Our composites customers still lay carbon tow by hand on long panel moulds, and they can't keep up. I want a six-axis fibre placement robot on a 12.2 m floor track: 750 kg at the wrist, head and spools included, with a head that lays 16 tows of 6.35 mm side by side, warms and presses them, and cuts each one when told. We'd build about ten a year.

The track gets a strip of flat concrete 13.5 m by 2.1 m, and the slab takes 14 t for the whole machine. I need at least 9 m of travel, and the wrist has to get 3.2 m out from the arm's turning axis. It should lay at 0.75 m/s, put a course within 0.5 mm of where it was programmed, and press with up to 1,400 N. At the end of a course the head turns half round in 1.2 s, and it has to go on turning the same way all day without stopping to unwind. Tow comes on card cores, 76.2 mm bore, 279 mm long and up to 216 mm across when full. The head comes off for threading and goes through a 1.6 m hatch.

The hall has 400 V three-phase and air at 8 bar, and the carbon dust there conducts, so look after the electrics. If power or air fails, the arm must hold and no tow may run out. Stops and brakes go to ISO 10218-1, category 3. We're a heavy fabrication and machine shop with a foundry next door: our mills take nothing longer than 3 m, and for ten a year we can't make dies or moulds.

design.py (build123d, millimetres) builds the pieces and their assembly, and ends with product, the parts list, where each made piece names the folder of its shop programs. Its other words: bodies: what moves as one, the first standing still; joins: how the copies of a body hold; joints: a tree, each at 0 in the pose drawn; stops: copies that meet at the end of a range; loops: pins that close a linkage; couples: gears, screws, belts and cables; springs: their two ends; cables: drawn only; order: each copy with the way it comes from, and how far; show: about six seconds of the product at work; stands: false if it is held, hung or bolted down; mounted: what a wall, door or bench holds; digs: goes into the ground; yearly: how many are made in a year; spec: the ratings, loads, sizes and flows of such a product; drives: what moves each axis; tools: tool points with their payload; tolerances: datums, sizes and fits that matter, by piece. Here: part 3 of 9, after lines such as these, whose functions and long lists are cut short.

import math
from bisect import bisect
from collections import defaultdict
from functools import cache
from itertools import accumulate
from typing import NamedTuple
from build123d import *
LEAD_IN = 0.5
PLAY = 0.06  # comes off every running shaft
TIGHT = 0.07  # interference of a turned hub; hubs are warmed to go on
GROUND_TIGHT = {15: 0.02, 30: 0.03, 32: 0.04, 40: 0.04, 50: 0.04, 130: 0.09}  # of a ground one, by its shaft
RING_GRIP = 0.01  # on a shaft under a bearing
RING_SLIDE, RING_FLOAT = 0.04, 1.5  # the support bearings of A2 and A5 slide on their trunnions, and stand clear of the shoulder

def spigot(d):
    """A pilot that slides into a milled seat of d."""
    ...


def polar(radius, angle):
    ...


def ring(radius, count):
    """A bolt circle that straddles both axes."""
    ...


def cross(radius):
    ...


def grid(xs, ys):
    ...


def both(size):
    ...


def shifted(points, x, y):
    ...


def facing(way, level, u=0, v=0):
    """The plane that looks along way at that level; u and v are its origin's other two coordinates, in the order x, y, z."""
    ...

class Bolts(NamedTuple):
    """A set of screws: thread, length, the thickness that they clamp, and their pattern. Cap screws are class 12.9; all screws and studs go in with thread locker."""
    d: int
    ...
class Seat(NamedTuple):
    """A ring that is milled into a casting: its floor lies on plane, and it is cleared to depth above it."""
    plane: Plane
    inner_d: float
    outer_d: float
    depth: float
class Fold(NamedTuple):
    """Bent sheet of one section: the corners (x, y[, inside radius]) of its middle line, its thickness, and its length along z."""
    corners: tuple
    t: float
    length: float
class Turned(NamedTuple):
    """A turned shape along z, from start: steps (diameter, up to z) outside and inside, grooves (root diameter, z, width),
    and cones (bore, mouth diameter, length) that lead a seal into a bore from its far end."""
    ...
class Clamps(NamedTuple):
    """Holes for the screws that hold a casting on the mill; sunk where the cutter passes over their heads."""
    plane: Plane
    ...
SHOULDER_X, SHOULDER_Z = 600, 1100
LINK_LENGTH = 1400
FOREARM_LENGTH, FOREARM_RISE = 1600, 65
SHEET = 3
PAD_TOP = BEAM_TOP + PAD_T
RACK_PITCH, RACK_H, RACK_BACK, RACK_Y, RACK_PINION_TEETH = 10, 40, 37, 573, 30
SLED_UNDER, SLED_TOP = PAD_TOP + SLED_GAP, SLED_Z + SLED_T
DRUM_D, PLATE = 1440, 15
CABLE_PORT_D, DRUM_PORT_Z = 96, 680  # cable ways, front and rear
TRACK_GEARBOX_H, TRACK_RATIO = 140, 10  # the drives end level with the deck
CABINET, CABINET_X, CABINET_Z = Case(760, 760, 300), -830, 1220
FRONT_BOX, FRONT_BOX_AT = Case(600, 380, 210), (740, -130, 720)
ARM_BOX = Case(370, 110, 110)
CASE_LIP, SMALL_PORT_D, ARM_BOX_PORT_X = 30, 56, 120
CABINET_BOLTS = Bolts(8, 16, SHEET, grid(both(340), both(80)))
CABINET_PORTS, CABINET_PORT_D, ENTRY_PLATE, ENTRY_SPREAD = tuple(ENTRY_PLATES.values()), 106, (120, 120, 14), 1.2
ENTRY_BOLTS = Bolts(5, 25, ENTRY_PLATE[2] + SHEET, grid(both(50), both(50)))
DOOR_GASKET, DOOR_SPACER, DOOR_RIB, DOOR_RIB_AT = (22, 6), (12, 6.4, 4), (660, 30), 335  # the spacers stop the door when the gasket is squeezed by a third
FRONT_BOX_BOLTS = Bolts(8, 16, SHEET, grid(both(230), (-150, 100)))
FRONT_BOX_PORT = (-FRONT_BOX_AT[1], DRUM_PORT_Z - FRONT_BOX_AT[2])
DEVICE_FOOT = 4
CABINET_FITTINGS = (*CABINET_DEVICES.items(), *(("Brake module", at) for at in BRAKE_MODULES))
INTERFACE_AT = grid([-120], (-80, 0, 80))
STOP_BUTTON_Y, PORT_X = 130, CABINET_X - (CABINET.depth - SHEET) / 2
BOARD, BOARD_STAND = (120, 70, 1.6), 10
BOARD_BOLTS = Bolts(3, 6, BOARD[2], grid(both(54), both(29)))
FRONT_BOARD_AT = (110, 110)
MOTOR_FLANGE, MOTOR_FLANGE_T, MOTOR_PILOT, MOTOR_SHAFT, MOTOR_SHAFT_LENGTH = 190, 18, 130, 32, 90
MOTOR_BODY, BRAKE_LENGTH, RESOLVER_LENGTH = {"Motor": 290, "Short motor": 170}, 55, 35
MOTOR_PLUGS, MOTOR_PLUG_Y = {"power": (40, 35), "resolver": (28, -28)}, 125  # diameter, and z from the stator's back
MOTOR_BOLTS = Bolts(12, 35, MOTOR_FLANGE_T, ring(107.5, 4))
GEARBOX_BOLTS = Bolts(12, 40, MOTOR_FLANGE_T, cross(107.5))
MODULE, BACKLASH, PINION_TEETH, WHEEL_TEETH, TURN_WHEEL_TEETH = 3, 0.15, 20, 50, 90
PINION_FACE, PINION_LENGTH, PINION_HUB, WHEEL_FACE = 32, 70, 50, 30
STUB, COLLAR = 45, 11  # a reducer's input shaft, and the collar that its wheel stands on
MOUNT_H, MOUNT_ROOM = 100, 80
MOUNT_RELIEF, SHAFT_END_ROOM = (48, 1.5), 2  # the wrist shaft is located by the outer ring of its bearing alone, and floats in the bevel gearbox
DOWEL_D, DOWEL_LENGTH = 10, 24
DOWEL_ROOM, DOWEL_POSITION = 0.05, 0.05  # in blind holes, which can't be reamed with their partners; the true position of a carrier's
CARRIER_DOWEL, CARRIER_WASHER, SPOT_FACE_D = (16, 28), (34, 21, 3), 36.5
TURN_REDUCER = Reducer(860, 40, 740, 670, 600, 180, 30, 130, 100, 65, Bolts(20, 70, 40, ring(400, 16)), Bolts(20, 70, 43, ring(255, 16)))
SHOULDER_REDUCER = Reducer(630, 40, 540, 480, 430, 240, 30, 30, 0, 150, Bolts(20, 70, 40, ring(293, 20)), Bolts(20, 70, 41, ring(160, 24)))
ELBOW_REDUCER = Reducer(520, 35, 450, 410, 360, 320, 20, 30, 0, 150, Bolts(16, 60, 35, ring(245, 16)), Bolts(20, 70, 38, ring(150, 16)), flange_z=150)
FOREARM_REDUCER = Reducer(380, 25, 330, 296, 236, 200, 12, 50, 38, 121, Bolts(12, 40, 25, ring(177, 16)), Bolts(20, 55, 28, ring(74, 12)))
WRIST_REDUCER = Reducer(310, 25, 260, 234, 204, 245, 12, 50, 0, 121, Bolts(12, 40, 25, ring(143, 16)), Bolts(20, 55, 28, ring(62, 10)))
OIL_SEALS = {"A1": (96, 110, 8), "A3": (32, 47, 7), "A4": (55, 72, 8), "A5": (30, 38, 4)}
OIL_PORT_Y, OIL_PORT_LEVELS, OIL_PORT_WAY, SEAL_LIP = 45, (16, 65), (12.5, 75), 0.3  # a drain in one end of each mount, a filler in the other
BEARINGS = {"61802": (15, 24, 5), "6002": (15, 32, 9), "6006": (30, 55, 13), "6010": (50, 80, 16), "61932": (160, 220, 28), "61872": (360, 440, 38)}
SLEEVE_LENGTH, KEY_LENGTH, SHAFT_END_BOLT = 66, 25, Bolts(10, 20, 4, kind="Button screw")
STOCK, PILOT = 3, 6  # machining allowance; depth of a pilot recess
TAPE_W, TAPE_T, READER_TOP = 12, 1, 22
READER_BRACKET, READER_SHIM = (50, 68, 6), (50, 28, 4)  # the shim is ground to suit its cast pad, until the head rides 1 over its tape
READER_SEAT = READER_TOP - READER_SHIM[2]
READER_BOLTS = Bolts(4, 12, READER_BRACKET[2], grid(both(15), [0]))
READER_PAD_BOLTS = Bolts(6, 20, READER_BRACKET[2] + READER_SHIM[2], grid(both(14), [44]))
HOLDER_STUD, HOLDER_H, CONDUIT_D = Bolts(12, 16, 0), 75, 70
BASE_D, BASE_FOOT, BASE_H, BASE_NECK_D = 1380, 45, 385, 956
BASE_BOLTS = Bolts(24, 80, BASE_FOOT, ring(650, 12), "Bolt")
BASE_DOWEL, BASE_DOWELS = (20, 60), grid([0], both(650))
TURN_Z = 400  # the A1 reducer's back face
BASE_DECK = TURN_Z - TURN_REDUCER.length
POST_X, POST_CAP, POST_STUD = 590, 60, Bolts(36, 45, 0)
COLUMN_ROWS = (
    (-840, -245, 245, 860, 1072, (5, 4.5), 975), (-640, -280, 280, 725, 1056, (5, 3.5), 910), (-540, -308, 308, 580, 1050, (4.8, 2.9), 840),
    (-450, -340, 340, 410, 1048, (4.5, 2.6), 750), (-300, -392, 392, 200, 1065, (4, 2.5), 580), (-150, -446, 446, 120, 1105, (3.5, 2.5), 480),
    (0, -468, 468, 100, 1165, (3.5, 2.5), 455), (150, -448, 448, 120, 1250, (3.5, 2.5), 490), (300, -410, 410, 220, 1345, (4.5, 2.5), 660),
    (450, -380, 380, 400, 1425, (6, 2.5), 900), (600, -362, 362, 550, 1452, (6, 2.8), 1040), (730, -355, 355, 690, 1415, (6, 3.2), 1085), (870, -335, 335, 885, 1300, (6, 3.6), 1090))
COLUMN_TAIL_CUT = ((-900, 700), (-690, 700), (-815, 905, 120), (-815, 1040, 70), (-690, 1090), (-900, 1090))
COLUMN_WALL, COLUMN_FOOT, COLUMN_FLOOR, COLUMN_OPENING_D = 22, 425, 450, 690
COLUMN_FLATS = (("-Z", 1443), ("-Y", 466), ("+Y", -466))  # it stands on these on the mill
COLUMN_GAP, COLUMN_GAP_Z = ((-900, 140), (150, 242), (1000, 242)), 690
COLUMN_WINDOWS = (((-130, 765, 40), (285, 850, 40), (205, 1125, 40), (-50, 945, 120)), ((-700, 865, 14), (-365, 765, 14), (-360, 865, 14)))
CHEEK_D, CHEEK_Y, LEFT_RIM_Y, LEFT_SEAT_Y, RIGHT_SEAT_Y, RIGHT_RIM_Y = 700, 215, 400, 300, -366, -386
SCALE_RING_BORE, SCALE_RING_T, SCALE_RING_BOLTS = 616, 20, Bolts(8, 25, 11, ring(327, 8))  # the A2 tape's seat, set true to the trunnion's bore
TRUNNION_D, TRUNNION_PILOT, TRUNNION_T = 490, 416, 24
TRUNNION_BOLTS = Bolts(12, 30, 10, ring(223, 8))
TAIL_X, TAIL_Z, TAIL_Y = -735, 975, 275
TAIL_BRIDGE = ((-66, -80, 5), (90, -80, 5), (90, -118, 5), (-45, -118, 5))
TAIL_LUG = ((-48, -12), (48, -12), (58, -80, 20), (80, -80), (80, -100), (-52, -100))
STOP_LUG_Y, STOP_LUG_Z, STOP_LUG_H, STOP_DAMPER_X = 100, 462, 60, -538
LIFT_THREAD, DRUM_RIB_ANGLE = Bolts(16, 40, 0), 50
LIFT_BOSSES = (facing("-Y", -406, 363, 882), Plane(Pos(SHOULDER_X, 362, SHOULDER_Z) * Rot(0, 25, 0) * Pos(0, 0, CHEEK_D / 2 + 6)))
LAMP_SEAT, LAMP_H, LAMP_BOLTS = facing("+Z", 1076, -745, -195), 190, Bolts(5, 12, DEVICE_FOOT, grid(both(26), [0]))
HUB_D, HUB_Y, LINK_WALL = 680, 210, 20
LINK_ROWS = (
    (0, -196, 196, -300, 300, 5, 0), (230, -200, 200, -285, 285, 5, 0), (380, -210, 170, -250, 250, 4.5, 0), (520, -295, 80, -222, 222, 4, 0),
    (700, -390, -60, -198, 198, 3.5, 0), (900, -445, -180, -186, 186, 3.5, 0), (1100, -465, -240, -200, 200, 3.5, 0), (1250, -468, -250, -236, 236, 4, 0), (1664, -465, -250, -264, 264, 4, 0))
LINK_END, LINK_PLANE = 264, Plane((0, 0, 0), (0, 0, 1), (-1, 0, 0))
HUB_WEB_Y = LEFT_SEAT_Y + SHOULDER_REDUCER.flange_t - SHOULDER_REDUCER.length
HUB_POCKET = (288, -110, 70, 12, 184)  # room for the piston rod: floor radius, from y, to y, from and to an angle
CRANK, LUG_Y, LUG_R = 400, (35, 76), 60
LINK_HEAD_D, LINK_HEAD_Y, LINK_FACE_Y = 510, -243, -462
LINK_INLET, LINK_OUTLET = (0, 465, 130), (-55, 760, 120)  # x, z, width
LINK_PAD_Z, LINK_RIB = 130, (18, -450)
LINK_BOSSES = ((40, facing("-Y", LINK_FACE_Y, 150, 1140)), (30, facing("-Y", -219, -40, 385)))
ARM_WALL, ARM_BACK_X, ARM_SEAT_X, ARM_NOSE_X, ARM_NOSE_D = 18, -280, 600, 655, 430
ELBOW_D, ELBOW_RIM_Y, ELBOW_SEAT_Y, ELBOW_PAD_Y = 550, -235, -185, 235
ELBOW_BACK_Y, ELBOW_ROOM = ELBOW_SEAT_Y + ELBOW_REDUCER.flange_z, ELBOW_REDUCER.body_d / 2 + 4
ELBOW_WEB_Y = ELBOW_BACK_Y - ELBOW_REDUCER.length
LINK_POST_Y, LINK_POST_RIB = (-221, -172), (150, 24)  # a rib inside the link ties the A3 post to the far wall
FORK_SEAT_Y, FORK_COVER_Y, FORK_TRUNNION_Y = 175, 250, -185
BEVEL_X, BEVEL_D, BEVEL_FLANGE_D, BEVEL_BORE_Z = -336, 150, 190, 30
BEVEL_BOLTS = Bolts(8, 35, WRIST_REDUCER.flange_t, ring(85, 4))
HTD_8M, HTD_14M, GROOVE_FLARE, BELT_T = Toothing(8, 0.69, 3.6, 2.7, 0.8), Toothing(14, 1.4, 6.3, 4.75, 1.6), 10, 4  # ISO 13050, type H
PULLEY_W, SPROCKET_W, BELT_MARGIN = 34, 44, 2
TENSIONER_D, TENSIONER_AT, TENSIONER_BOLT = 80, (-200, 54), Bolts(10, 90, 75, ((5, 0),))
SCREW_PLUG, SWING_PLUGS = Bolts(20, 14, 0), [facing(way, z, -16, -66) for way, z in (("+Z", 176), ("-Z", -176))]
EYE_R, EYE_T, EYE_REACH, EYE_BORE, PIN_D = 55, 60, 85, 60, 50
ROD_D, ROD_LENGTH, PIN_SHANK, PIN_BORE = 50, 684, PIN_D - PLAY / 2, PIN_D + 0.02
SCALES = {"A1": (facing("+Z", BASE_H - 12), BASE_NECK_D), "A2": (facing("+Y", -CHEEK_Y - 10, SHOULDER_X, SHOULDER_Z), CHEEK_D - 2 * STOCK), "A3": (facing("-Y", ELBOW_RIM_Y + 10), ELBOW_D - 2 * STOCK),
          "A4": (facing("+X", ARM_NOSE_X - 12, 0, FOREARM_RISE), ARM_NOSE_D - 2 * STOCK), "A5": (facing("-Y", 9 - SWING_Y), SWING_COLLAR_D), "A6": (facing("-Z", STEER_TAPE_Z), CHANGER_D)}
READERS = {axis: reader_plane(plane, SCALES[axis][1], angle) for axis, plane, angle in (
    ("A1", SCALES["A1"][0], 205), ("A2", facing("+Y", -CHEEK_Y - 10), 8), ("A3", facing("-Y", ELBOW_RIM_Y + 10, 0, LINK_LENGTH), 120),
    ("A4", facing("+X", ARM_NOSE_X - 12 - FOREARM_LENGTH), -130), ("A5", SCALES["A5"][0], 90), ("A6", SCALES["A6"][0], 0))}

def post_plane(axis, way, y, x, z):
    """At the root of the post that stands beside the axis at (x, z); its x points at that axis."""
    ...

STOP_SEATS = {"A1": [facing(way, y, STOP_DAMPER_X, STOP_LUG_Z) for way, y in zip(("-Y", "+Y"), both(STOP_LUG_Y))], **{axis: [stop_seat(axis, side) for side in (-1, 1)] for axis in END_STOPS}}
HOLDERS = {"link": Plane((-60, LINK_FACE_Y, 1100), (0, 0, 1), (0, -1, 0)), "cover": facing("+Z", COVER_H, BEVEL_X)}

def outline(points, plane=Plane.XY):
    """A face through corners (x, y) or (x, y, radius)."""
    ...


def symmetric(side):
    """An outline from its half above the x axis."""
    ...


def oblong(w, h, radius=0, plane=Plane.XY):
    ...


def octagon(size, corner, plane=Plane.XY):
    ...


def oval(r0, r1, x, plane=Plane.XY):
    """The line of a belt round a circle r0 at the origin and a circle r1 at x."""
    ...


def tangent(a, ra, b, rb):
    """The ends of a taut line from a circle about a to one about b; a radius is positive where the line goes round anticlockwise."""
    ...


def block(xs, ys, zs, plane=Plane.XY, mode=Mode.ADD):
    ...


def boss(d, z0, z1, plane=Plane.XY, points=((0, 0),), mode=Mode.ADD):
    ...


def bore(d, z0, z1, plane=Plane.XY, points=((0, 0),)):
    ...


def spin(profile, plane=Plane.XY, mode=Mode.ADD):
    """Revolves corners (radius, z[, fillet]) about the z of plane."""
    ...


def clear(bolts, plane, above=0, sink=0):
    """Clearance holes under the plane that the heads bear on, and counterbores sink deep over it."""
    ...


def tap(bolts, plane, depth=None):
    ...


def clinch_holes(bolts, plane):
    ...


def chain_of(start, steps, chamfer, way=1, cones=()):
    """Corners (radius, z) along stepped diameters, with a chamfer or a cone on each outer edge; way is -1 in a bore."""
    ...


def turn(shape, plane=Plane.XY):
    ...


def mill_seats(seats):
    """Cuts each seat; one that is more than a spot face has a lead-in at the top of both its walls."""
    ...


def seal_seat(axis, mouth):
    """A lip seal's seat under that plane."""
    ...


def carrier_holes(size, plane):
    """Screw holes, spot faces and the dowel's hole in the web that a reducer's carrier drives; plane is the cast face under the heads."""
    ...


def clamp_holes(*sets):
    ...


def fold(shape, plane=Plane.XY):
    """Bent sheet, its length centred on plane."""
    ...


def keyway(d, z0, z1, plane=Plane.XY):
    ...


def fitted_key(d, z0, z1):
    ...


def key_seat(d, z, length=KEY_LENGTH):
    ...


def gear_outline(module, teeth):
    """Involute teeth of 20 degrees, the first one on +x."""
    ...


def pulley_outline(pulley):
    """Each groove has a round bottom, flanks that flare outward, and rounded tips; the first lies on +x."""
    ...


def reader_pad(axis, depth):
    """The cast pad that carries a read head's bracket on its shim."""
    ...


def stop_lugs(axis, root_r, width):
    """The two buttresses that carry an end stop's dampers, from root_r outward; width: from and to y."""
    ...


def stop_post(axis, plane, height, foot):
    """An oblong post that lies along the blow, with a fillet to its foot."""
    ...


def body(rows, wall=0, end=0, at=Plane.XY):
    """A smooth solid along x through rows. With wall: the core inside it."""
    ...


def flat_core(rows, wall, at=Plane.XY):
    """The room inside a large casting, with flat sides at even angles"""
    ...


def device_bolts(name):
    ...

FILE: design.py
def make_box_plate():
    with BuildPart() as plate:
        block(both(270), (SLED_TOP - FRONT_BOX_AT[2], 125), (0, PLATE))
        bore(CABLE_PORT_D, 0, PLATE, points=[FRONT_BOX_PORT])
        tap(FRONT_BOX_BOLTS, facing("+Z", PLATE))
        bore(PLATE, 0, PLATE, points=[point for at in INTERFACE_AT for point in shifted(device_bolts("Encoder interface").points, *at)])  # room for the clinch nuts
    return plate.part


def case_fold(case):
    side, front = (case.w - SHEET) / 2, case.depth - 1.5 * SHEET
    half = ((side, SHEET / 2), (side, front), (case.w / 2 - CASE_LIP, front))
    return Fold((*((-x, z) for x, z in half[::-1]), *half), SHEET, case.h - 2 * SHEET)


def door_bolts(case):
    return Bolts(6, 12, SHEET, grid(both(case.w / 2 - 19), both(case.h / 2 - 30)), "Button screw")


def case_wrap(case):
    """Back, sides and the lips that the door is screwed to."""
    fold(case_fold(case), Plane.XZ)
    clinch_holes(door_bolts(case), facing("+Z", case.depth - SHEET))


def case_end(case):
    extrude(oblong(case.w, case.depth - SHEET, 2.5 * SHEET), SHEET)


def make_cabinet():
    with BuildPart() as cabinet:
        case_wrap(CABINET)
        for name, at in CABINET_FITTINGS:
            clinch_holes(device_bolts(name), facing("+Z", SHEET, *at))
    return cabinet.part


def make_cabinet_floor():
    with BuildPart() as floor:
        case_end(CABINET)
        bore(CABINET_PORT_D, 0, SHEET, points=CABINET_PORTS)
        clear(CABINET_BOLTS, facing("+Z", SHEET))
        for at in CABINET_PORTS:
            clear(ENTRY_BOLTS, facing("+Z", SHEET, *at))
    return floor.part


def make_entry_plate(name):
    with BuildPart() as plate:
        extrude(oblong(*ENTRY_PLATE[:2], 8), ENTRY_PLATE[2])
        clear(ENTRY_BOLTS, facing("+Z", ENTRY_PLATE[2]))
        for d, at in ENTRY_HOLES[name]:
            bore(d, 0, ENTRY_PLATE[2], points=[at])
    return plate.part


def make_strip(length, width):
    with BuildPart() as strip:
        extrude(oblong(length, width), SHEET)
    return strip.part


def make_door_gasket():
    (width, t), w, h = DOOR_GASKET, CABINET.w - 2 * CASE_LIP, CABINET.h - 2 * CASE_LIP
    with BuildPart() as gasket:
        extrude(oblong(w + 2 * width, h + 2 * width, 5), t)
        extrude(oblong(w, h, 3), t, mode=Mode.SUBTRACT)
        bore(DOOR_SPACER[0] + 0.2, 0, t, points=door_bolts(CABINET).points)
    return gasket.part


def make_case_end(case):
    with BuildPart() as end:
        case_end(case)
    return end.part


def make_door(case):
    with BuildPart() as door:
        extrude(oblong(case.w, case.h, 8), SHEET)
        clear(door_bolts(case), facing("+Z", SHEET))
        if case == CABINET:
            bore(22.5, 0, SHEET, points=[(0, STOP_BUTTON_Y)])  # IEC 60947-5-1 mounting hole
    return door.part


def make_front_box():
    with BuildPart() as box:
        case_wrap(FRONT_BOX)
        bore(CABLE_PORT_D, 0, SHEET, points=[FRONT_BOX_PORT])
        clear(FRONT_BOX_BOLTS, facing("+Z", SHEET))
        tap(BOARD_BOLTS, facing("+Z", SHEET, *FRONT_BOARD_AT))
        for at in INTERFACE_AT:
            clinch_holes(device_bolts("Encoder interface"), facing("+Z", SHEET, *at))
    return box.part


def make_arm_box():
    with BuildPart() as box:
        case_wrap(ARM_BOX)
        bore(SMALL_PORT_D, 0, SHEET, points=grid(both(ARM_BOX_PORT_X), [0]))
        tap(BOARD_BOLTS, facing("+Z", SHEET))
    return box.part


def make_sensor_board():
    with BuildPart() as board:
        extrude(oblong(*BOARD[:2]), BOARD[2])
        bore(3.2, 0, BOARD[2], points=BOARD_BOLTS.points)
    return board.part


def make_stop_button():
    with BuildPart() as button:
        spin([(0, -50), (11, -50), (11, 0), (30, 0), (30, 3), (14, 3), (14, 20), (26, 20), (26, 36, 10), (0, 36)])
    return button.part


def make_signal_lamp():
    with BuildPart() as lamp:
        spin([(0, 0), (35, 0), (35, DEVICE_FOOT), (16, DEVICE_FOOT), (16, 50), (21, 55), (21, LAMP_H, 8), (0, LAMP_H)])
        clear(LAMP_BOLTS, facing("+Z", DEVICE_FOOT))
    return lamp.part


# ---------------------------------------------------------------- servo motor, track gearbox

def make_motor_stator(length):
    with BuildPart() as stator:
        extrude(oblong(MOTOR_FLANGE, MOTOR_FLANGE, 14), -MOTOR_FLANGE_T)
        extrude(octagon(MOTOR_FLANGE - 4, 52), -length)
        boss(spigot(MOTOR_PILOT), 0, 4)
        size, z = MOTOR_PLUGS["power"]
        boss(size, 80, MOTOR_PLUG_Y, facing("+Y", 0, 0, z - length))
        spin([(0, 4), (20.03, 4), (20.03, -40), (56, -40), (56, 20 - length), (20.03, 20 - length), (20.03, -length), (0, -length)], mode=Mode.SUBTRACT)
        clear(MOTOR_BOLTS, Plane.XY)
    return stator.part


def make_motor_rotor(length):
    shoulder = MOTOR_SHAFT_LENGTH - PINION_LENGTH
    with BuildPart() as rotor:
        turn(Turned(8 - length - BRAKE_LENGTH - RESOLVER_LENGTH, ((40, -length - 14), (130, -length - 4), (40, 20.1 - length), (110, -40.1), (40, shoulder), (MOTOR_SHAFT, MOTOR_SHAFT_LENGTH))))
        fitted_key(MOTOR_SHAFT, shoulder + 5, MOTOR_SHAFT_LENGTH - 5)
    return rotor.part


def make_motor_brake():
    with BuildPart() as brake:
        spin([(68, 0), (88, 0), (88, -BRAKE_LENGTH, 8), (22, -BRAKE_LENGTH), (22, -14.3), (68, -14.3)])
        size, z = MOTOR_PLUGS["resolver"]
        boss(size, 80, MOTOR_PLUG_Y, facing("+Y", 0, 0, z))
    return brake.part


def make_motor_resolver():
    with BuildPart() as resolver:
        spin([(20.5, 0), (58, 0), (54, -RESOLVER_LENGTH, 8), (0, -RESOLVER_LENGTH), (0, 5 - RESOLVER_LENGTH), (20.5, 5 - RESOLVER_LENGTH)])
    return resolver.part


RACK_PINION_Z = PAD_TOP + 1 - SLED_TOP


def make_track_gearbox():
    top = facing("+Z", TRACK_GEARBOX_H)
    with BuildPart() as gearbox:
        boss(MOTOR_PILOT, -50, 0)
        extrude(oblong(MOTOR_FLANGE, MOTOR_FLANGE, 14, Plane(Rot(0, 0, 45))), MOTOR_FLANGE_T)
        boss(176, 0, TRACK_GEARBOX_H)
        extrude(oblong(MOTOR_FLANGE, MOTOR_FLANGE, 14, top), -30)
        spin([(0, -50), (20.03, -50), (20.03, 10), (70, 10), (70, 55), (30.03, 55), (30.03, TRACK_GEARBOX_H - 15), (MOTOR_PILOT / 2, TRACK_GEARBOX_H - 15), (MOTOR_PILOT / 2, TRACK_GEARBOX_H), (0, TRACK_GEARBOX_H)], mode=Mode.SUBTRACT)
        clear(GEARBOX_BOLTS, facing("+Z", MOTOR_FLANGE_T))
        tap(MOTOR_BOLTS, top)
    return gearbox.part


def make_track_sun():
    with BuildPart() as sun:
        turn(Turned(35, ((70, 54.9), (60, TRACK_GEARBOX_H - MOTOR_SHAFT_LENGTH + PINION_LENGTH))))
        bore(MOTOR_SHAFT, TRACK_GEARBOX_H - MOTOR_SHAFT_LENGTH - 2, TRACK_GEARBOX_H)
        keyway(MOTOR_SHAFT, TRACK_GEARBOX_H - MOTOR_SHAFT_LENGTH, TRACK_GEARBOX_H)
    return sun.part


def make_track_carrier():
    with BuildPart() as carrier:
        turn(Turned(RACK_PINION_Z, ((40, 10.1), (136, 34.5))))
        fitted_key(40, RACK_PINION_Z + 2, RACK_PINION_Z + RACK_H - 4)
    return carrier.part


# ---------------------------------------------------------------- cycloidal reducers

RING_PINS, CRANK_ANGLES, STUB_END = 40, (0, 120, 240), facing("-Z", -STUB)
# The oil stays in: a solid unit's output plate is closed, and a hollow unit's input runs on through it as a tube, in a lip seal.
SUN_WALL, TUBE_GAP, TUBE_SEAL_WALL = 11, 1, 10


def reducer_levels(size):
    """Along z: the spur stage, the rear main bearing, both discs, the front main bearing, the seal."""
    room = size.length - size.back_t
    return [(size.back_t + round(a * room), size.back_t + round(a * room) + round(b * room)) for a, b in ((0.03, 0.08), (0.13, 0.15), (0.3, 0.11), (0.42, 0.11), (0.55, 0.15), (0.8, 0.08))]


def reducer_cranks(size):
    """The cranks' circle, their diameter, and the radius of their spur gears."""
    circle = round(0.34 * size.carrier_d)
    return circle, round(0.14 * size.carrier_d), min(size.ring_d / 2 - circle - 4, 0.8 * circle, circle - size.bore / 2 - SUN_WALL)


def make_reducer_ring(size, mount_teeth=0):
    levels, end, face = reducer_levels(size), size.length - 12, size.flange_z + size.flange_t
    steps = [(spigot(d), z) for d, z in ((size.body_d, size.flange_z), (size.flange_d, face), (size.body_d, end)) if z]
    with BuildPart() as case:
        turn(Turned(0, steps, ((size.stub_d + PLAY, size.back_t), (size.ring_d, end)), 1))
        boss(size.ring_d / 30, levels[2][0], levels[3][1], points=ring(size.ring_d / 2, RING_PINS))
        clear(size.case_bolts, facing("+Z", face))
        if mount_teeth:
            tap(mount_bolts(mount_teeth), facing("-Z", 0))
            bore(DOWEL_D, -DOWEL_LENGTH / 2, 0, facing("-Z", 0), mount_dowels(mount_teeth))
    return case.part


def make_reducer_carrier(size):
    spur, rear, _, _, front, seal = reducer_levels(size)
    circle, crank_d, planet = reducer_cranks(size)
    with BuildPart() as carrier:
        turn(Turned(front[0], ((size.carrier_d - PLAY, size.length - 10), (spigot(size.carrier_d), size.length)), chamfer=1))
        boss(size.carrier_d - PLAY, *rear)
        boss(crank_d, spur[0], front[0], points=[polar(circle, a) for a in CRANK_ANGLES])
        boss(2 * planet, *spur, points=[polar(circle, a) for a in CRANK_ANGLES])
        boss(1.3 * crank_d, rear[1], front[0], points=[polar(circle, a + 60) for a in CRANK_ANGLES])
        if size.bore:
            bore(size.stub_d + 2 * TUBE_GAP, 0, size.length)
            bore(size.stub_d + 2 * TUBE_SEAL_WALL, seal[0], size.length)
        else:
            bore(size.stub_d, 0, front[0])
        tap(size.carrier_bolts, facing("+Z", size.length))
        bore(CARRIER_DOWEL[0], -CARRIER_DOWEL[1] / 2, 0, facing("+Z", size.length), size.dowels)
    return carrier.part


def make_reducer_disc(size):
    (z0, z1), (circle, crank_d, _) = reducer_levels(size)[2], reducer_cranks(size)
    tip = size.ring_d * 29 / 60 - 0.5
    with BuildPart() as disc:
        boss(2 * tip, 0, z1 - z0)
        bore(size.ring_d / 22, 0, z1, points=ring(tip * 1.01, RING_PINS - 1))
        bore(crank_d + PLAY, 0, z1, points=[polar(circle, a) for a in CRANK_ANGLES])
        bore(1.45 * crank_d, 0, z1, points=[polar(circle, a + 60) for a in CRANK_ANGLES])
        bore(size.stub_d + 10, 0, z1)
    return disc.part


def make_reducer_bearing(size):
    z0, z1 = reducer_levels(size)[1]
    inner, outer, width = size.carrier_d / 2, size.ring_d / 2, z1 - z0
    third = (outer - inner) / 3
    with BuildPart() as bearing:
        spin([(inner, 0), (inner + third, 0), (inner + third, width / 4), (outer - third, width / 6), (outer - third, 0), (outer, 0), (outer, width),
              (outer - third, width), (outer - third, width * 3 / 4), (inner + third, width * 5 / 6), (inner + third, width), (inner, width)])
    return bearing.part


def make_reducer_seal(size, on_tube=False):
    z0, z1 = reducer_levels(size)[5]
    inner, outer = (size.stub_d / 2 - SEAL_LIP, size.stub_d / 2 + TUBE_SEAL_WALL) if on_tube else (size.carrier_d / 2, size.ring_d / 2)
    width = z1 - z0
    with BuildPart() as seal:
        spin([(outer - 3, 0), (outer, 0), (outer, width), (inner + 2, width), (inner, 3), (inner + 3, 1), (inner + 5, width - 3), (outer - 3, width - 3)])
    return seal.part


def make_reducer_input(size):
    spur, (circle, _, planet) = reducer_levels(size)[0], reducer_cranks(size)
    steps = ((size.stub_d, -COLLAR), (size.stub_d + 10, -0.1), (size.stub_d, size.back_t + 0.1), (size.stub_d + 10, spur[0] - 1), (2 * (circle - planet) - 1, spur[1]))
    end = size.length - TUBE_GAP
    with BuildPart() as shaft:
        turn(Turned(-STUB, (*steps, (size.stub_d - PLAY, end)), ((size.bore, end),)) if size.bore else Turned(-STUB, steps))
        fitted_key(size.stub_d, 3 - STUB, -COLLAR - 3)
        if size == WRIST_REDUCER:
            tap(SHAFT_END_BOLT, STUB_END)
        if size == TURN_REDUCER:
            mill_seats([seal_seat("A1", STUB_END)])
    return shaft.part


# ---------------------------------------------------------------- spur stages, in sealed oil baths, and shafts

def centre_distance(teeth):
    return MODULE * (teeth + PINION_TEETH) / 2


def mount_size(teeth):
    return 2 * centre_distance(teeth) + MOTOR_FLANGE + 20, max(260, MODULE * teeth + 60), 40


def mount_bolts(teeth):
    return Bolts(12, 120, MOUNT_H, grid(both(centre_distance(teeth) + 45), both(113)))


def mount_dowels(teeth):
    return (centre_distance(teeth), 113), (-centre_distance(teeth), -113)


CABLE_TUBE = Turned(MOUNT_H - 290, ((CABLE_PORT_D, MOUNT_H),), ((90, MOUNT_H),), 1)
RELIEF_SEAT = Seat(facing("-Z", MOUNT_ROOM + BEARINGS["6006"][2] + MOUNT_RELIEF[1]), 0, *MOUNT_RELIEF)


def mount_seats(teeth):
    """The wheel's room, both motor pilots, and the seat of the cable tube or of a bearing."""
    _, bearing_d, width = BEARINGS["6006"]
    middle = Seat(facing("-Z", MOUNT_H), 0, CABLE_PORT_D + 0.1, MOUNT_H - MOUNT_ROOM) if teeth == TURN_WHEEL_TEETH else Seat(facing("-Z", MOUNT_ROOM + width), 0, bearing_d, width)
    return Seat(facing("-Z", MOUNT_ROOM), 0, MODULE * (teeth + 2) + 24, MOUNT_ROOM), *(Seat(facing("+Z", 0, x), 0, MOTOR_PILOT, MOUNT_H) for x in both(centre_distance(teeth))), middle


def oil_ports(teeth):
    return [facing(way, side * mount_size(teeth)[0] / 2, -side * OIL_PORT_Y, z) for way, side, z in zip(("-X", "+X"), (-1, 1), OIL_PORT_LEVELS)]


def make_motor_mount(teeth):
    top = facing("+Z", MOUNT_H)
    with BuildPart() as mount:
        extrude(oblong(*mount_size(teeth)), MOUNT_H)
        mill_seats(mount_seats(teeth))
        if teeth == WHEEL_TEETH:
            mill_seats([RELIEF_SEAT])
        for x in both(centre_distance(teeth)):
            tap(MOTOR_BOLTS, facing("+Z", MOUNT_H, x), MOUNT_H - MOUNT_ROOM)
        clear(mount_bolts(teeth), top)
        bore(DOWEL_D + DOWEL_ROOM, 0, DOWEL_LENGTH / 2 + 2, points=mount_dowels(teeth))
        for port in oil_ports(teeth):
            bore(OIL_PORT_WAY[0], -OIL_PORT_WAY[1], 0, port)
            tap(SCREW_PLUG, port)
    return mount.part


def make_pinion():
    with BuildPart() as pinion:
        extrude(gear_outline(MODULE, PINION_TEETH), PINION_FACE, dir=(0, 0, 1))
        turn(Turned(0, ((PINION_HUB, PINION_LENGTH),)))
        gear_bore(MOTOR_SHAFT, PINION_LENGTH)
    return pinion.part


def gear_bore(d, length, tight=0):
    spin([(0, 0), *chain_of(0, ((d - (tight or GROUND_TIGHT[d]), length),), LEAD_IN, -1), (0, length)], mode=Mode.SUBTRACT)
    keyway(d, 0, length)


def make_wheel(module, teeth, face, shaft_d):
    with BuildPart() as wheel:
        extrude(gear_outline(module, teeth), face, dir=(0, 0, 1))
        gear_bore(shaft_d, face)
    return wheel.part


def make_pulley(pulley, shaft_d):
    with BuildPart() as piece:
        extrude(pulley_outline(pulley), pulley.width, dir=(0, 0, 1))
        gear_bore(shaft_d, pulley.width, TIGHT)
    return piece.part


def belt_line(wheels):
    """The face inside a taut line round wheels (centre, radius), anticlockwise; the radius is negative on a roller outside it."""
    spans = [[Vector(*end) for end in tangent(*a, *b)] for a, b in zip(wheels, [*wheels[1:], wheels[0]])]
    edges = [Edge.make_line(*span) for span in spans]
    for k, (centre, radius) in enumerate(wheels):
        (a, b), (c, d) = spans[k - 1], spans[k]
        edges.append(Edge.make_three_point_arc(b, Vector(*centre) + ((b - a).normalized() - (d - c).normalized()).normalized() * abs(radius), c))
    return Face(Wire(edges))


def make_belt(pulley, other, x, roller_at=None):
    wheels = [((0, 0), pulley.d / 2), ((x, 0), other.d / 2)] + ([((roller_at[0], -roller_at[1]), -TENSIONER_D / 2 - BELT_T)] if roller_at else [])
    width = pulley.width - 2 * BELT_MARGIN
    with BuildPart() as belt:
        extrude(belt_line([(centre, radius + BELT_T) for centre, radius in wheels]), width, dir=(0, 0, 1))
        extrude(belt_line(wheels), width, dir=(0, 0, 1), mode=Mode.SUBTRACT)
    return belt.part


BEVEL_Z = FORK_SEAT_Y + WRIST_REDUCER.flange_t  # from the gearbox's back face to its input axis
TENSIONER_SEAT = facing("+Y", FORK_SEAT_Y, *TENSIONER_AT)
TENSIONER_Z = WRIST_REDUCER.flange_t + COLLAR
TENSIONER_ROLLER = Turned(TENSIONER_Z - 1, ((TENSIONER_D + 8, TENSIONER_Z + 1), (TENSIONER_D, TENSIONER_Z + PULLEY_W - 1), (TENSIONER_D + 8, TENSIONER_Z + PULLEY_W + 1)), ((30 + PLAY, TENSIONER_Z + PULLEY_W + 1),))


def make_tensioner_hub():
    with BuildPart() as hub:
        turn(Turned(0, ((40, TENSIONER_ROLLER.start - 0.1), (30, TENSIONER_ROLLER.inside[0][1] + 0.1), (40, TENSIONER_BOLT.grip))))
        clear(TENSIONER_BOLT, facing("+Z", TENSIONER_BOLT.grip))
    return hub.part


def sleeve_shape(d):
    return Turned(0, ((d + 22, SLEEVE_LENGTH),), ((d - TIGHT, SLEEVE_LENGTH),))


def make_sleeve(d):
    with BuildPart() as sleeve:
        turn(sleeve_shape(d))
        keyway(d, 0, SLEEVE_LENGTH)
    return sleeve.part


# The shafts' z = 0 is their motor mount's face.
SLEEVE_GRIP, WHEEL_END, UPPER_WHEEL_Z = SLEEVE_LENGTH - STUB + COLLAR, COLLAR + WHEEL_FACE, MOUNT_ROOM - PINION_FACE
ELBOW_SHAFT_END, TUBE_END, SEAL_LAND = ELBOW_BACK_Y + STUB - ELBOW_PAD_Y, ARM_BACK_X + STUB - ARM_SEAT_X, -30
ELBOW_SHAFT = Turned(ELBOW_SHAFT_END, ((30, ELBOW_SHAFT_END + SLEEVE_GRIP), (34, SEAL_LAND), (OIL_SEALS["A3"][0], -BEARINGS["6006"][2]), (30 + RING_GRIP, WHEEL_END)))
TORQUE_TUBE = Turned(TUBE_END, ((50, TUBE_END + SLEEVE_GRIP), (56, SEAL_LAND), (OIL_SEALS["A4"][0], -BEARINGS["6010"][2]), (50 + RING_GRIP, WHEEL_END)), ((FOREARM_REDUCER.bore, WHEEL_END),))
WRIST_SHAFT = Turned(ARM_BACK_X + BEVEL_BORE_Z + SHAFT_END_ROOM - FOREARM_LENGTH - BEVEL_X, ((30 + RING_GRIP, MOUNT_ROOM + BEARINGS["6006"][2]),), chamfer=0.3)


def key_levels(shaft):
    return shaft.start + SLEEVE_GRIP / 2, (UPPER_WHEEL_Z if shaft == WRIST_SHAFT else COLLAR) + WHEEL_FACE / 2


def make_shaft(shaft):
    with BuildPart() as piece:
        turn(shaft)
        for z in key_levels(shaft):
            key_seat(round(shaft.outside[0][0]), z)
    return piece.part


def make_bevel_case():
    with BuildPart() as case:
        turn(Turned(0, ((BEVEL_FLANGE_D, WRIST_REDUCER.flange_t), (spigot(BEVEL_D), BEVEL_Z + 60)), chamfer=1))
        spin([(0, 0), (25.03, 0), (25.03, BEVEL_Z - 56), (63, BEVEL_Z - 56), (63, BEVEL_Z + 48), (0, BEVEL_Z + 48)], mode=Mode.SUBTRACT)
        bore(50.06, 0, BEVEL_D, facing("-X", 0, 0, BEVEL_Z))
        clear(BEVEL_BOLTS, facing("+Z", BEVEL_BOLTS.grip))
    return case.part


def make_bevel_output():
    with BuildPart() as shaft:
        turn(Turned(-STUB, ((50, -COLLAR), (60, -0.1), (50, BEVEL_Z - 50))))
        spin([(0, BEVEL_Z - 55.9), (42, BEVEL_Z - 55.9), (42, BEVEL_Z - 43), (26, BEVEL_Z - 27), (0, BEVEL_Z - 27)])
        fitted_key(50, 3 - STUB, -COLLAR - 3)
        tap(SHAFT_END_BOLT, STUB_END)
    return shaft.part

def make_bevel_input():
    with BuildPart() as gear:
        spin([(0, 27), (26, 27), (42, 43), (42, 46), (25, 46), (25, 70), (0, 70)])
        spin([(0, BEVEL_BORE_Z), (15 + PLAY / 2, BEVEL_BORE_Z), (15 + PLAY / 2, 66), (17.5, 70), (0, 70)], mode=Mode.SUBTRACT)
        keyway(30, BEVEL_BORE_Z, 70)
    return gear.part


def make_scale(axis):
    with BuildPart() as tape:
        boss(SCALES[axis][1] + 2 * TAPE_T, *both(TAPE_W / 2))
        bore(SCALES[axis][1] + 0.1, *both(TAPE_W / 2))
    return tape.part


def make_read_head():
    with BuildPart() as head:
        extrude(oblong(50, 16, 3, facing("+Z", TAPE_T + 1)), READER_TOP - TAPE_T - 1)
        tap(READER_BOLTS, facing("+Z", READER_TOP))
    return head.part


def make_reader_bracket():
    w, length, t = READER_BRACKET
    with BuildPart() as bracket:
        extrude(oblong(w, length, 5, facing("+Z", 0, 0, length / 2 - 10)), t)
        clear(READER_BOLTS, facing("+Z", t))
        clear(READER_PAD_BOLTS, facing("+Z", t))
    return bracket.part


def make_reader_shim():
    w, length, t = READER_SHIM
    with BuildPart() as shim:
        extrude(oblong(w, length, 5, facing("+Z", 0, 0, READER_PAD_BOLTS.points[0][1])), t)
        clear(READER_PAD_BOLTS, facing("+Z", t))
    return shim.part


# ---------------------------------------------------------------- base

BASE_SEATS = {"-Z": [Seat(facing("-Z", 0), 1140, BASE_D + 10, STOCK)],
              "+Z": [Seat(facing("+Z", BASE_DECK), 400, TURN_REDUCER.carrier_d, PILOT), Seat(facing("+Z", BASE_H - 26), BASE_NECK_D, BASE_NECK_D + 84, 26)]}
BASE_UNDER_DECK = BASE_DECK - TURN_REDUCER.carrier_bolts.grip
BASE_CLAMPS = Clamps(facing("-Z", BASE_UNDER_DECK), ring(340, 4), 50)


@cache
def base_casting():
    neck = BASE_NECK_D / 2 + STOCK
    with BuildPart() as base:
        spin([(0, -STOCK), (BASE_D / 2, -STOCK), (BASE_D / 2, BASE_FOOT, 8), (612, BASE_FOOT, 14), (520, 210, 400), (neck, 330, 100), (neck, BASE_H), (0, BASE_H)])
        # the post that carries the A1 stop
        add(Solid.make_loft([Wire.make_circle(135, facing("+Z", BASE_FOOT - 5, POST_X - 50)), Wire.make_circle(62, facing("+Z", BASE_H, POST_X))]))
        spin([(0, -STOCK), (580, -STOCK), (580, 40, 20), (505, BASE_UNDER_DECK, 25), (210, BASE_UNDER_DECK), (210, BASE_DECK + PILOT),
              (488, BASE_DECK + PILOT, 15), (450, 335, 60), (450, BASE_H), (0, BASE_H)], mode=Mode.SUBTRACT)
        add(Solid.make_loft([Wire.make_circle(105, facing("+Z", -STOCK, POST_X - 60)), Wire.make_circle(45, facing("+Z", BASE_H - POST_CAP, POST_X - 8))]), mode=Mode.SUBTRACT)
        for angle in range(60, 360, 60):
            extrude(oblong(190, 70, 32, Plane(Rot(0, 0, angle) * facing("+X", 470, 0, 112).location)), 160, mode=Mode.SUBTRACT)
    return base.part


def make_base():
    with BuildPart() as base:
        add(base_casting())
        mill_seats(sum(BASE_SEATS.values(), []))
        clear(BASE_BOLTS, facing("+Z", BASE_FOOT))
        bore(BASE_DOWEL[0] + 0.04, 0, BASE_FOOT, points=BASE_DOWELS)
        carrier_holes(TURN_REDUCER, facing("-Z", BASE_UNDER_DECK))
        tap(POST_STUD, facing("+Z", BASE_H, POST_X), POST_CAP)
        clamp_holes(BASE_CLAMPS)
    return base.part


# ---------------------------------------------------------------- rotating column

def cheek(way, y):
    return facing(way, y, SHOULDER_X, SHOULDER_Z)


def tail_side(y):
    return facing("-Y", y, TAIL_X, TAIL_Z)


LEFT_WEB_Y, RIGHT_WEB_Y = LEFT_SEAT_Y - 42, RIGHT_SEAT_Y + 34
COLUMN_SEATS = {"-Z": [Seat(facing("-Z", TURN_Z), COLUMN_OPENING_D - 10, TURN_REDUCER.flange_d, PILOT)],
                "+Y": [Seat(cheek("+Y", LEFT_SEAT_Y), 520, SHOULDER_REDUCER.flange_d + 4, STOCK), Seat(cheek("+Y", LEFT_WEB_Y - 1), 490, SHOULDER_REDUCER.body_d, LEFT_SEAT_Y - LEFT_WEB_Y + 1)],
                "-Y": [Seat(cheek("-Y", RIGHT_SEAT_Y), 380, TRUNNION_D + 2, 22), Seat(cheek("-Y", RIGHT_WEB_Y + 1), 350, TRUNNION_PILOT, RIGHT_WEB_Y - RIGHT_SEAT_Y + 1)]}
COLUMN_CLAMPS = {"-Z": Clamps(facing("-Z", COLUMN_FLOOR - 34), tuple(polar(385, a) for a in (-22.5, 0, 22.5, 157.5, 180, 202.5)), 34),
                 "+Y": Clamps(cheek("-Y", RIGHT_SEAT_Y), cross(223), RIGHT_WEB_Y - RIGHT_SEAT_Y), "-Y": Clamps(cheek("-Y", RIGHT_RIM_Y), tuple(polar(262, a) for a in (-90, -30, 30, 90)), RIGHT_WEB_Y - RIGHT_RIM_Y)}
# The harness enters the shoulder through the right drum and the trunnion
HARNESS_PORT, HARNESS_PORT_D = Plane((0, 0, -95), (0, 0, 1), (*polar(1, 215), 0)), 80
TAIL = facing("+Y", 0, TAIL_X, TAIL_Z)
SCALE_RING_SEAT, SCALE_RING_CLAMPS = cheek("+Y", -CHEEK_Y - SCALE_RING_T), Clamps(facing("+Z", SCALE_RING_T), cross(327), SCALE_RING_T)


@cache
def column_casting():
    radius = CHEEK_D / 2
    with BuildPart() as core:
        add(flat_core(COLUMN_ROWS, COLUMN_WALL))
        for z in both(14):
            extrude(outline(COLUMN_TAIL_CUT, facing("-Y", 400, COLUMN_WALL, z)), 800, mode=Mode.SUBTRACT)
        extrude(outline(TAIL_BRIDGE, tail_side(400)), 800, mode=Mode.SUBTRACT)
        split(bisect_by=Plane.XY.offset(COLUMN_FLOOR))
    with BuildPart() as column:
        add(body(COLUMN_ROWS))
        extrude(outline(COLUMN_TAIL_CUT, facing("-Y", 400)), 800, mode=Mode.SUBTRACT)
        split(bisect_by=Plane.XY.offset(COLUMN_FOOT - 5))
        # the lug that meets the A1 stop, and its rib
        extrude(outline([(-400, -STOP_LUG_Y), (-400, STOP_LUG_Y), (-POST_X - 25, STOP_LUG_Y, 20), (-POST_X - 25, -STOP_LUG_Y, 20)], facing("+Z", STOP_LUG_Z - STOP_LUG_H / 2)), STOP_LUG_H)
        extrude(outline([(-420, STOP_LUG_Z), (-570, STOP_LUG_Z), (-540, 590, 150), (-590, 725), (-500, 725)], facing("-Y", 18)), 36)
        add(core.part, mode=Mode.SUBTRACT)
        extrude(outline(symmetric(COLUMN_GAP), facing("+Z", COLUMN_GAP_Z)), 900, mode=Mode.SUBTRACT)
        extrude(outline(TAIL_BRIDGE, tail_side(200)), 400)
        for window in COLUMN_WINDOWS:
            extrude(outline(window, facing("-Y", 500)), 1000, mode=Mode.SUBTRACT)
        spin([(0, TURN_Z - PILOT), (BASE_NECK_D / 2 + 4, TURN_Z - PILOT), (BASE_NECK_D / 2 + 4, COLUMN_FOOT - 3), (BASE_NECK_D / 2 + 1, COLUMN_FOOT), (0, COLUMN_FOOT)])
        bore(COLUMN_OPENING_D, TURN_Z - PILOT, COLUMN_FLOOR + 1)
        reader_pad("A1", 50)
        # left drum: the motors' mount stands sunk in it
        bore_r = SHOULDER_REDUCER.body_d / 2 - STOCK
        spin([(0, CHEEK_Y), (radius, CHEEK_Y), (radius, LEFT_RIM_Y, 12), (0, LEFT_RIM_Y)], cheek("+Y", 0))
        post = post_plane("A2", -1, CHEEK_Y, SHOULDER_X, SHOULDER_Z)
        extrude(outline(symmetric(((70, 105), (-45, 62, 35))), post), -70)
        stop_post("A2", post, 75, 20)
        spin([(0, 20), (26, 20, 8), (26, 150, 25), (0, 150)], Plane(cheek("+Y", CHEEK_Y).location * Pos(*polar(radius - 2, DRUM_RIB_ANGLE - 90))))
        for seat in LIFT_BOSSES:
            boss(48, -26, 0, seat)
        spin([(0, CHEEK_Y), (322, CHEEK_Y), (322, LEFT_WEB_Y - 6), (316, LEFT_WEB_Y), (bore_r, LEFT_WEB_Y), (bore_r, LEFT_SEAT_Y + STOCK), (321, LEFT_SEAT_Y + STOCK), (324, LEFT_SEAT_Y + 2 * STOCK), (333, LEFT_RIM_Y + 50), (0, LEFT_RIM_Y + 50)], cheek("+Y", 0), Mode.SUBTRACT)
        # right drum: a flange for the scale ring inside, the trunnion's seat outside
        bore_r, collar, face = TRUNNION_PILOT / 2 - STOCK, SCALES["A2"][1] / 2, CHEEK_Y + SCALE_RING_T
        spin([(0, face), (collar, face), (collar, 325, 60), (275, -RIGHT_RIM_Y), (0, -RIGHT_RIM_Y)], cheek("-Y", 0))
        spin([(0, face), (312, face), (312, face + 24), (322, face + 34), (322, 305), (280, -RIGHT_WEB_Y), (bore_r, -RIGHT_WEB_Y), (bore_r, STOCK - RIGHT_SEAT_Y), (249, STOCK - RIGHT_SEAT_Y), (268, 440), (0, 440)], cheek("-Y", 0), Mode.SUBTRACT)
        bore(HARNESS_PORT_D, 290, 365, Plane(cheek("-Y", RIGHT_SEAT_Y).location * HARNESS_PORT.location))
        boss(76, -26, 0, LAMP_SEAT)
        bore(50, 0, 30, COLUMN_CLAMPS["-Z"].plane, COLUMN_CLAMPS["-Z"].points)
        for flat in COLUMN_FLATS:
            split(bisect_by=facing(*flat))
        for side in (-1, 1):
            spin([(0, side * LUG_Y[0]), (52, side * LUG_Y[0]), (58, side * (TAIL_Y - 6)), (52, side * TAIL_Y), (0, side * TAIL_Y)], TAIL)
            extrude(outline(TAIL_LUG, tail_side(side * LUG_Y[0])), side * (LUG_Y[0] - LUG_Y[1]))
        bore(PIN_D - 2 * STOCK, *both(TAIL_Y), TAIL)
    return column.part


def make_column():
    with BuildPart() as column:
        add(column_casting())
        mill_seats(sum(COLUMN_SEATS.values(), []))
        tap(TURN_REDUCER.case_bolts, facing("-Z", TURN_Z))
        tap(SHOULDER_REDUCER.case_bolts, cheek("+Y", LEFT_SEAT_Y), LEFT_SEAT_Y - LEFT_WEB_Y)
        tap(TRUNNION_BOLTS, cheek("-Y", RIGHT_SEAT_Y), RIGHT_WEB_Y - RIGHT_SEAT_Y)
        tap(SCALE_RING_BOLTS, SCALE_RING_SEAT)
        tap(READER_PAD_BOLTS, READERS["A1"].offset(READER_SEAT))
        bore(PIN_BORE, *both(TAIL_Y), TAIL)
        for seat in STOP_SEATS["A1"]:
            tap(HOLDER_STUD, seat)
        tap(LAMP_BOLTS, LAMP_SEAT)
        for seat in LIFT_BOSSES:
            tap(LIFT_THREAD, seat)
        clamp_holes(*COLUMN_CLAMPS.values())
    return column.part


def make_scale_ring():
    with BuildPart() as piece:
        boss(SCALES["A2"][1], 0, SCALE_RING_T)
        bore(SCALE_RING_BORE, 0, SCALE_RING_T)
        clear(SCALE_RING_BOLTS, facing("+Z", SCALE_RING_BOLTS.grip), sink=SCALE_RING_T)
        clamp_holes(SCALE_RING_CLAMPS)
    return piece.part


TRUNNION_SHOULDER = RIGHT_SEAT_Y + HUB_Y + RING_FLOAT  # along its z, which points out of the cheek
TRUNNION_TIP, TRUNNION_JOURNAL = TRUNNION_SHOULDER - BEARINGS["61872"][2] - 2 * RING_FLOAT, BEARINGS["61872"][0] - RING_SLIDE
TRUNNION_SEATS = [Seat(facing("-Z", TRUNNION_TIP), 300, 380, STOCK), Seat(facing("-Z", TRUNNION_SHOULDER), TRUNNION_JOURNAL, 410, TRUNNION_SHOULDER - TRUNNION_TIP), Seat(facing("-Z", 0), spigot(TRUNNION_PILOT), TRUNNION_D + 10, 34)]
TRUNNION_CLAMPS = Clamps(facing("+Z", 4), tuple(polar(105, a) for a in (90, 210, 330)), 18)


@cache
def trunnion_casting():
    journal, pilot = BEARINGS["61872"][0] / 2 + STOCK, TRUNNION_PILOT / 2 + STOCK
    with BuildPart() as trunnion:
        spin([(0, -14), (172, -14, 15), (160, -70, 100), (160, TRUNNION_TIP - STOCK), (journal, TRUNNION_TIP - STOCK), (journal, TRUNNION_SHOULDER - STOCK), (188, TRUNNION_SHOULDER - STOCK), (188, -34, 8), (pilot, -34),
              (pilot, -STOCK), (TRUNNION_D / 2, -STOCK), (TRUNNION_D / 2, TRUNNION_T, 8), (200, TRUNNION_T, 8), (185, 4, 8), (0, 4)])
        spin([(0, 0), (68, 0), (58, TRUNNION_T - 2, 6), (0, TRUNNION_T - 2)])
        for angle in (30, 150, 270):
            extrude(outline([(-20, 0), (20, 0), (12, TRUNNION_T - 5, 5), (-12, TRUNNION_T - 5, 5)], Plane(Rot(0, 0, angle) * Plane.YZ.location)), 204)
        bore(HARNESS_PORT_D, 140, 200, HARNESS_PORT)
    return trunnion.part


def make_shoulder_trunnion():
    with BuildPart() as trunnion:
        add(trunnion_casting())
        mill_seats(TRUNNION_SEATS)
        clear(TRUNNION_BOLTS, facing("+Z", TRUNNION_BOLTS.grip), sink=TRUNNION_T)
        clamp_holes(TRUNNION_CLAMPS)
    return trunnion.part


# ---------------------------------------------------------------- link arm

def link_head(way, y):
    return facing(way, y, 0, LINK_LENGTH)


HUB_BEARING_Y = BEARINGS["61872"][2] - HUB_Y
HUB_BOLT_Y, ELBOW_BOLT_Y = HUB_WEB_Y - SHOULDER_REDUCER.carrier_bolts.grip, ELBOW_WEB_Y - ELBOW_REDUCER.carrier_bolts.grip
LINK_SEATS = {"shoulder": [Seat(facing("+Y", HUB_WEB_Y), 240, SHOULDER_REDUCER.carrier_d, PILOT)], "elbow": [Seat(link_head("+Y", ELBOW_WEB_Y), 190, ELBOW_REDUCER.carrier_d, PILOT)],
              "bearing": [Seat(facing("-Y", HUB_BEARING_Y), 396, BEARINGS["61872"][1], BEARINGS["61872"][2])]}
HUB_CLAMPS = Clamps(facing("+Y", HUB_WEB_Y), grid(both(185), [0]), HUB_WEB_Y - HUB_BOLT_Y, sunk=True)
ELBOW_CLAMPS = Clamps(link_head("+Y", ELBOW_WEB_Y), grid(both(70), [0]), ELBOW_WEB_Y - ELBOW_BOLT_Y)
CRANK_PIN = facing("+Y", 0, -CRANK, 0)
LINK_POST = post_plane("A3", 1, LINK_POST_Y[0], 0, LINK_LENGTH)


def hub_pocket(grow):
    radius, y0, y1, start, end = HUB_POCKET
    face = outline([(radius - grow, y0 - grow, 20), (HUB_D / 2 + 5, y0 - grow - 8), (HUB_D / 2 + 5, y1 + grow + 8), (radius - grow, y1 + grow, 20)])
    return Solid.revolve(face, end - start + grow / 2, Axis.Y).rotate(Axis.Y, start - grow / 4)


@cache
def link_casting():
    radius, seat = HUB_D / 2, BEARINGS["61872"][1] / 2 - STOCK
    with BuildPart() as core:
        add(flat_core(LINK_ROWS[1:-1], LINK_WALL, at=LINK_PLANE))
        bore(HUB_D - 6, HUB_BOLT_Y - 1, HUB_Y, facing("+Y", 0))
        bore(2 * seat + 60, -HUB_Y, HUB_BEARING_Y + 13, facing("+Y", 0))
        bore(LINK_HEAD_D - 8, -500, -200, link_head("+Y", 0))
        block(both(LINK_POST_RIB[1] / 2), both(LINK_POST_RIB[0] / 2), (LINK_FACE_Y - LINK_POST_Y[0], 0), LINK_POST, Mode.SUBTRACT)
    with BuildPart() as hub_core:
        spin([(0, -HUB_Y), (seat, -HUB_Y), (seat, HUB_BEARING_Y - STOCK), (206, HUB_BEARING_Y - STOCK), (206, HUB_BEARING_Y + 12), (250, HUB_BEARING_Y + 12), (262, -186), (304, -186), (316, -174), (316, HUB_BOLT_Y - 9), (307, HUB_BOLT_Y), (125, HUB_BOLT_Y),
              (125, HUB_WEB_Y + PILOT), (307, HUB_WEB_Y + PILOT), (316, HUB_WEB_Y + PILOT + 9), (316, 182), (310, 188), (278, 188), (278, HUB_Y), (0, HUB_Y)], facing("+Y", 0))
        add(hub_pocket(LINK_WALL), mode=Mode.SUBTRACT)
    with BuildPart() as link:
        add(body(LINK_ROWS, end=LINK_END, at=LINK_PLANE))
        split(bisect_by=facing("+Y", LINK_FACE_Y))
        spin([(0, -HUB_Y), (radius, -HUB_Y, 6), (radius, HUB_Y, 6), (0, HUB_Y)], facing("+Y", 0))
        spin([(0, LINK_HEAD_Y), (LINK_HEAD_D / 2, LINK_HEAD_Y, 5), (LINK_HEAD_D / 2 - 12, -340), (0, -340)], link_head("+Y", 0))
        extrude(oblong(130, 130, 16, facing("+X", 270, 0, LINK_PAD_Z)), 78)
        boss(56, -70, 0, HOLDERS["link"])
        for d, seat in LINK_BOSSES:
            boss(d, -24, 0, seat)
        reader_pad("A2", 45)
        reader_pad("A3", 62)
        stop_lugs("A2", radius - 16, (125, 200))
        stop_post("A3", LINK_POST, LINK_POST_Y[1] - LINK_POST_Y[0], 30)
        add(core.part, mode=Mode.SUBTRACT)
        add(hub_pocket(0), mode=Mode.SUBTRACT)
        for y in (LUG_Y[0], -LUG_Y[1]):
            extrude(oval(LUG_R, 105, 170, CRANK_PIN.offset(y)), LUG_Y[1] - LUG_Y[0])
        add(hub_core.part, mode=Mode.SUBTRACT)
        # the head: the A3 reducer's room inside, a dish outside
        spin([(0, LINK_HEAD_Y + 20), (ELBOW_ROOM + 4, LINK_HEAD_Y + 20), (ELBOW_ROOM, ELBOW_WEB_Y + PILOT, 4), (100, ELBOW_WEB_Y + PILOT), (96, ELBOW_WEB_Y - 12), (0, ELBOW_WEB_Y - 12)], link_head("+Y", 0), Mode.SUBTRACT)
        spin([(0, ELBOW_BOLT_Y), (196, ELBOW_BOLT_Y, 30), (214, -480), (0, -480)], link_head("+Y", 0), Mode.SUBTRACT)
        block(both(LINK_RIB[0] / 2), (LINK_RIB[1], ELBOW_BOLT_Y + 5), (LINK_LENGTH - 215, LINK_LENGTH + 215))
        bore(110, 290, 360, points=[(0, -30)])
        bore(LINK_INLET[2], 0, 220, facing("+Y", 0, *LINK_INLET[:2]))
        extrude(oblong(LINK_OUTLET[2], 230, 55, facing("-Y", -260, *LINK_OUTLET[:2])), 220, mode=Mode.SUBTRACT)
    return link.part


def make_link_arm():
    with BuildPart() as link:
        add(link_casting())
        mill_seats(sum(LINK_SEATS.values(), []))
        carrier_holes(SHOULDER_REDUCER, facing("-Y", HUB_BOLT_Y))
        carrier_holes(ELBOW_REDUCER, link_head("-Y", ELBOW_BOLT_Y))
        bore(PIN_BORE, *both(LUG_Y[1]), CRANK_PIN)
        bore(12, -18, 0, facing("+X", 348, 0, LINK_PAD_Z), grid(both(40), both(40)))
        for seat in (HOLDERS["link"], *STOP_SEATS["A2"]):
            tap(HOLDER_STUD, seat)
        for _, seat in LINK_BOSSES:
            bore(10, -14, 0, seat)
        for axis in ("A2", "A3"):
            tap(READER_PAD_BOLTS, READERS[axis].offset(READER_SEAT))
        clamp_holes(HUB_CLAMPS, ELBOW_CLAMPS)
    return link.part


# ---------------------------------------------------------------- arm housing

def forearm(way, x):
    return facing(way, x, 0, FOREARM_RISE)


ARM_END_WALL, ELBOW_WEB = 28, 44
SHAFT_SEATS = {"A3": facing("+Y", ELBOW_PAD_Y - BEARINGS["6006"][2]), "A4": forearm("-X", ARM_BACK_X + BEARINGS["6010"][2])}  # the floors of the bearings' seats
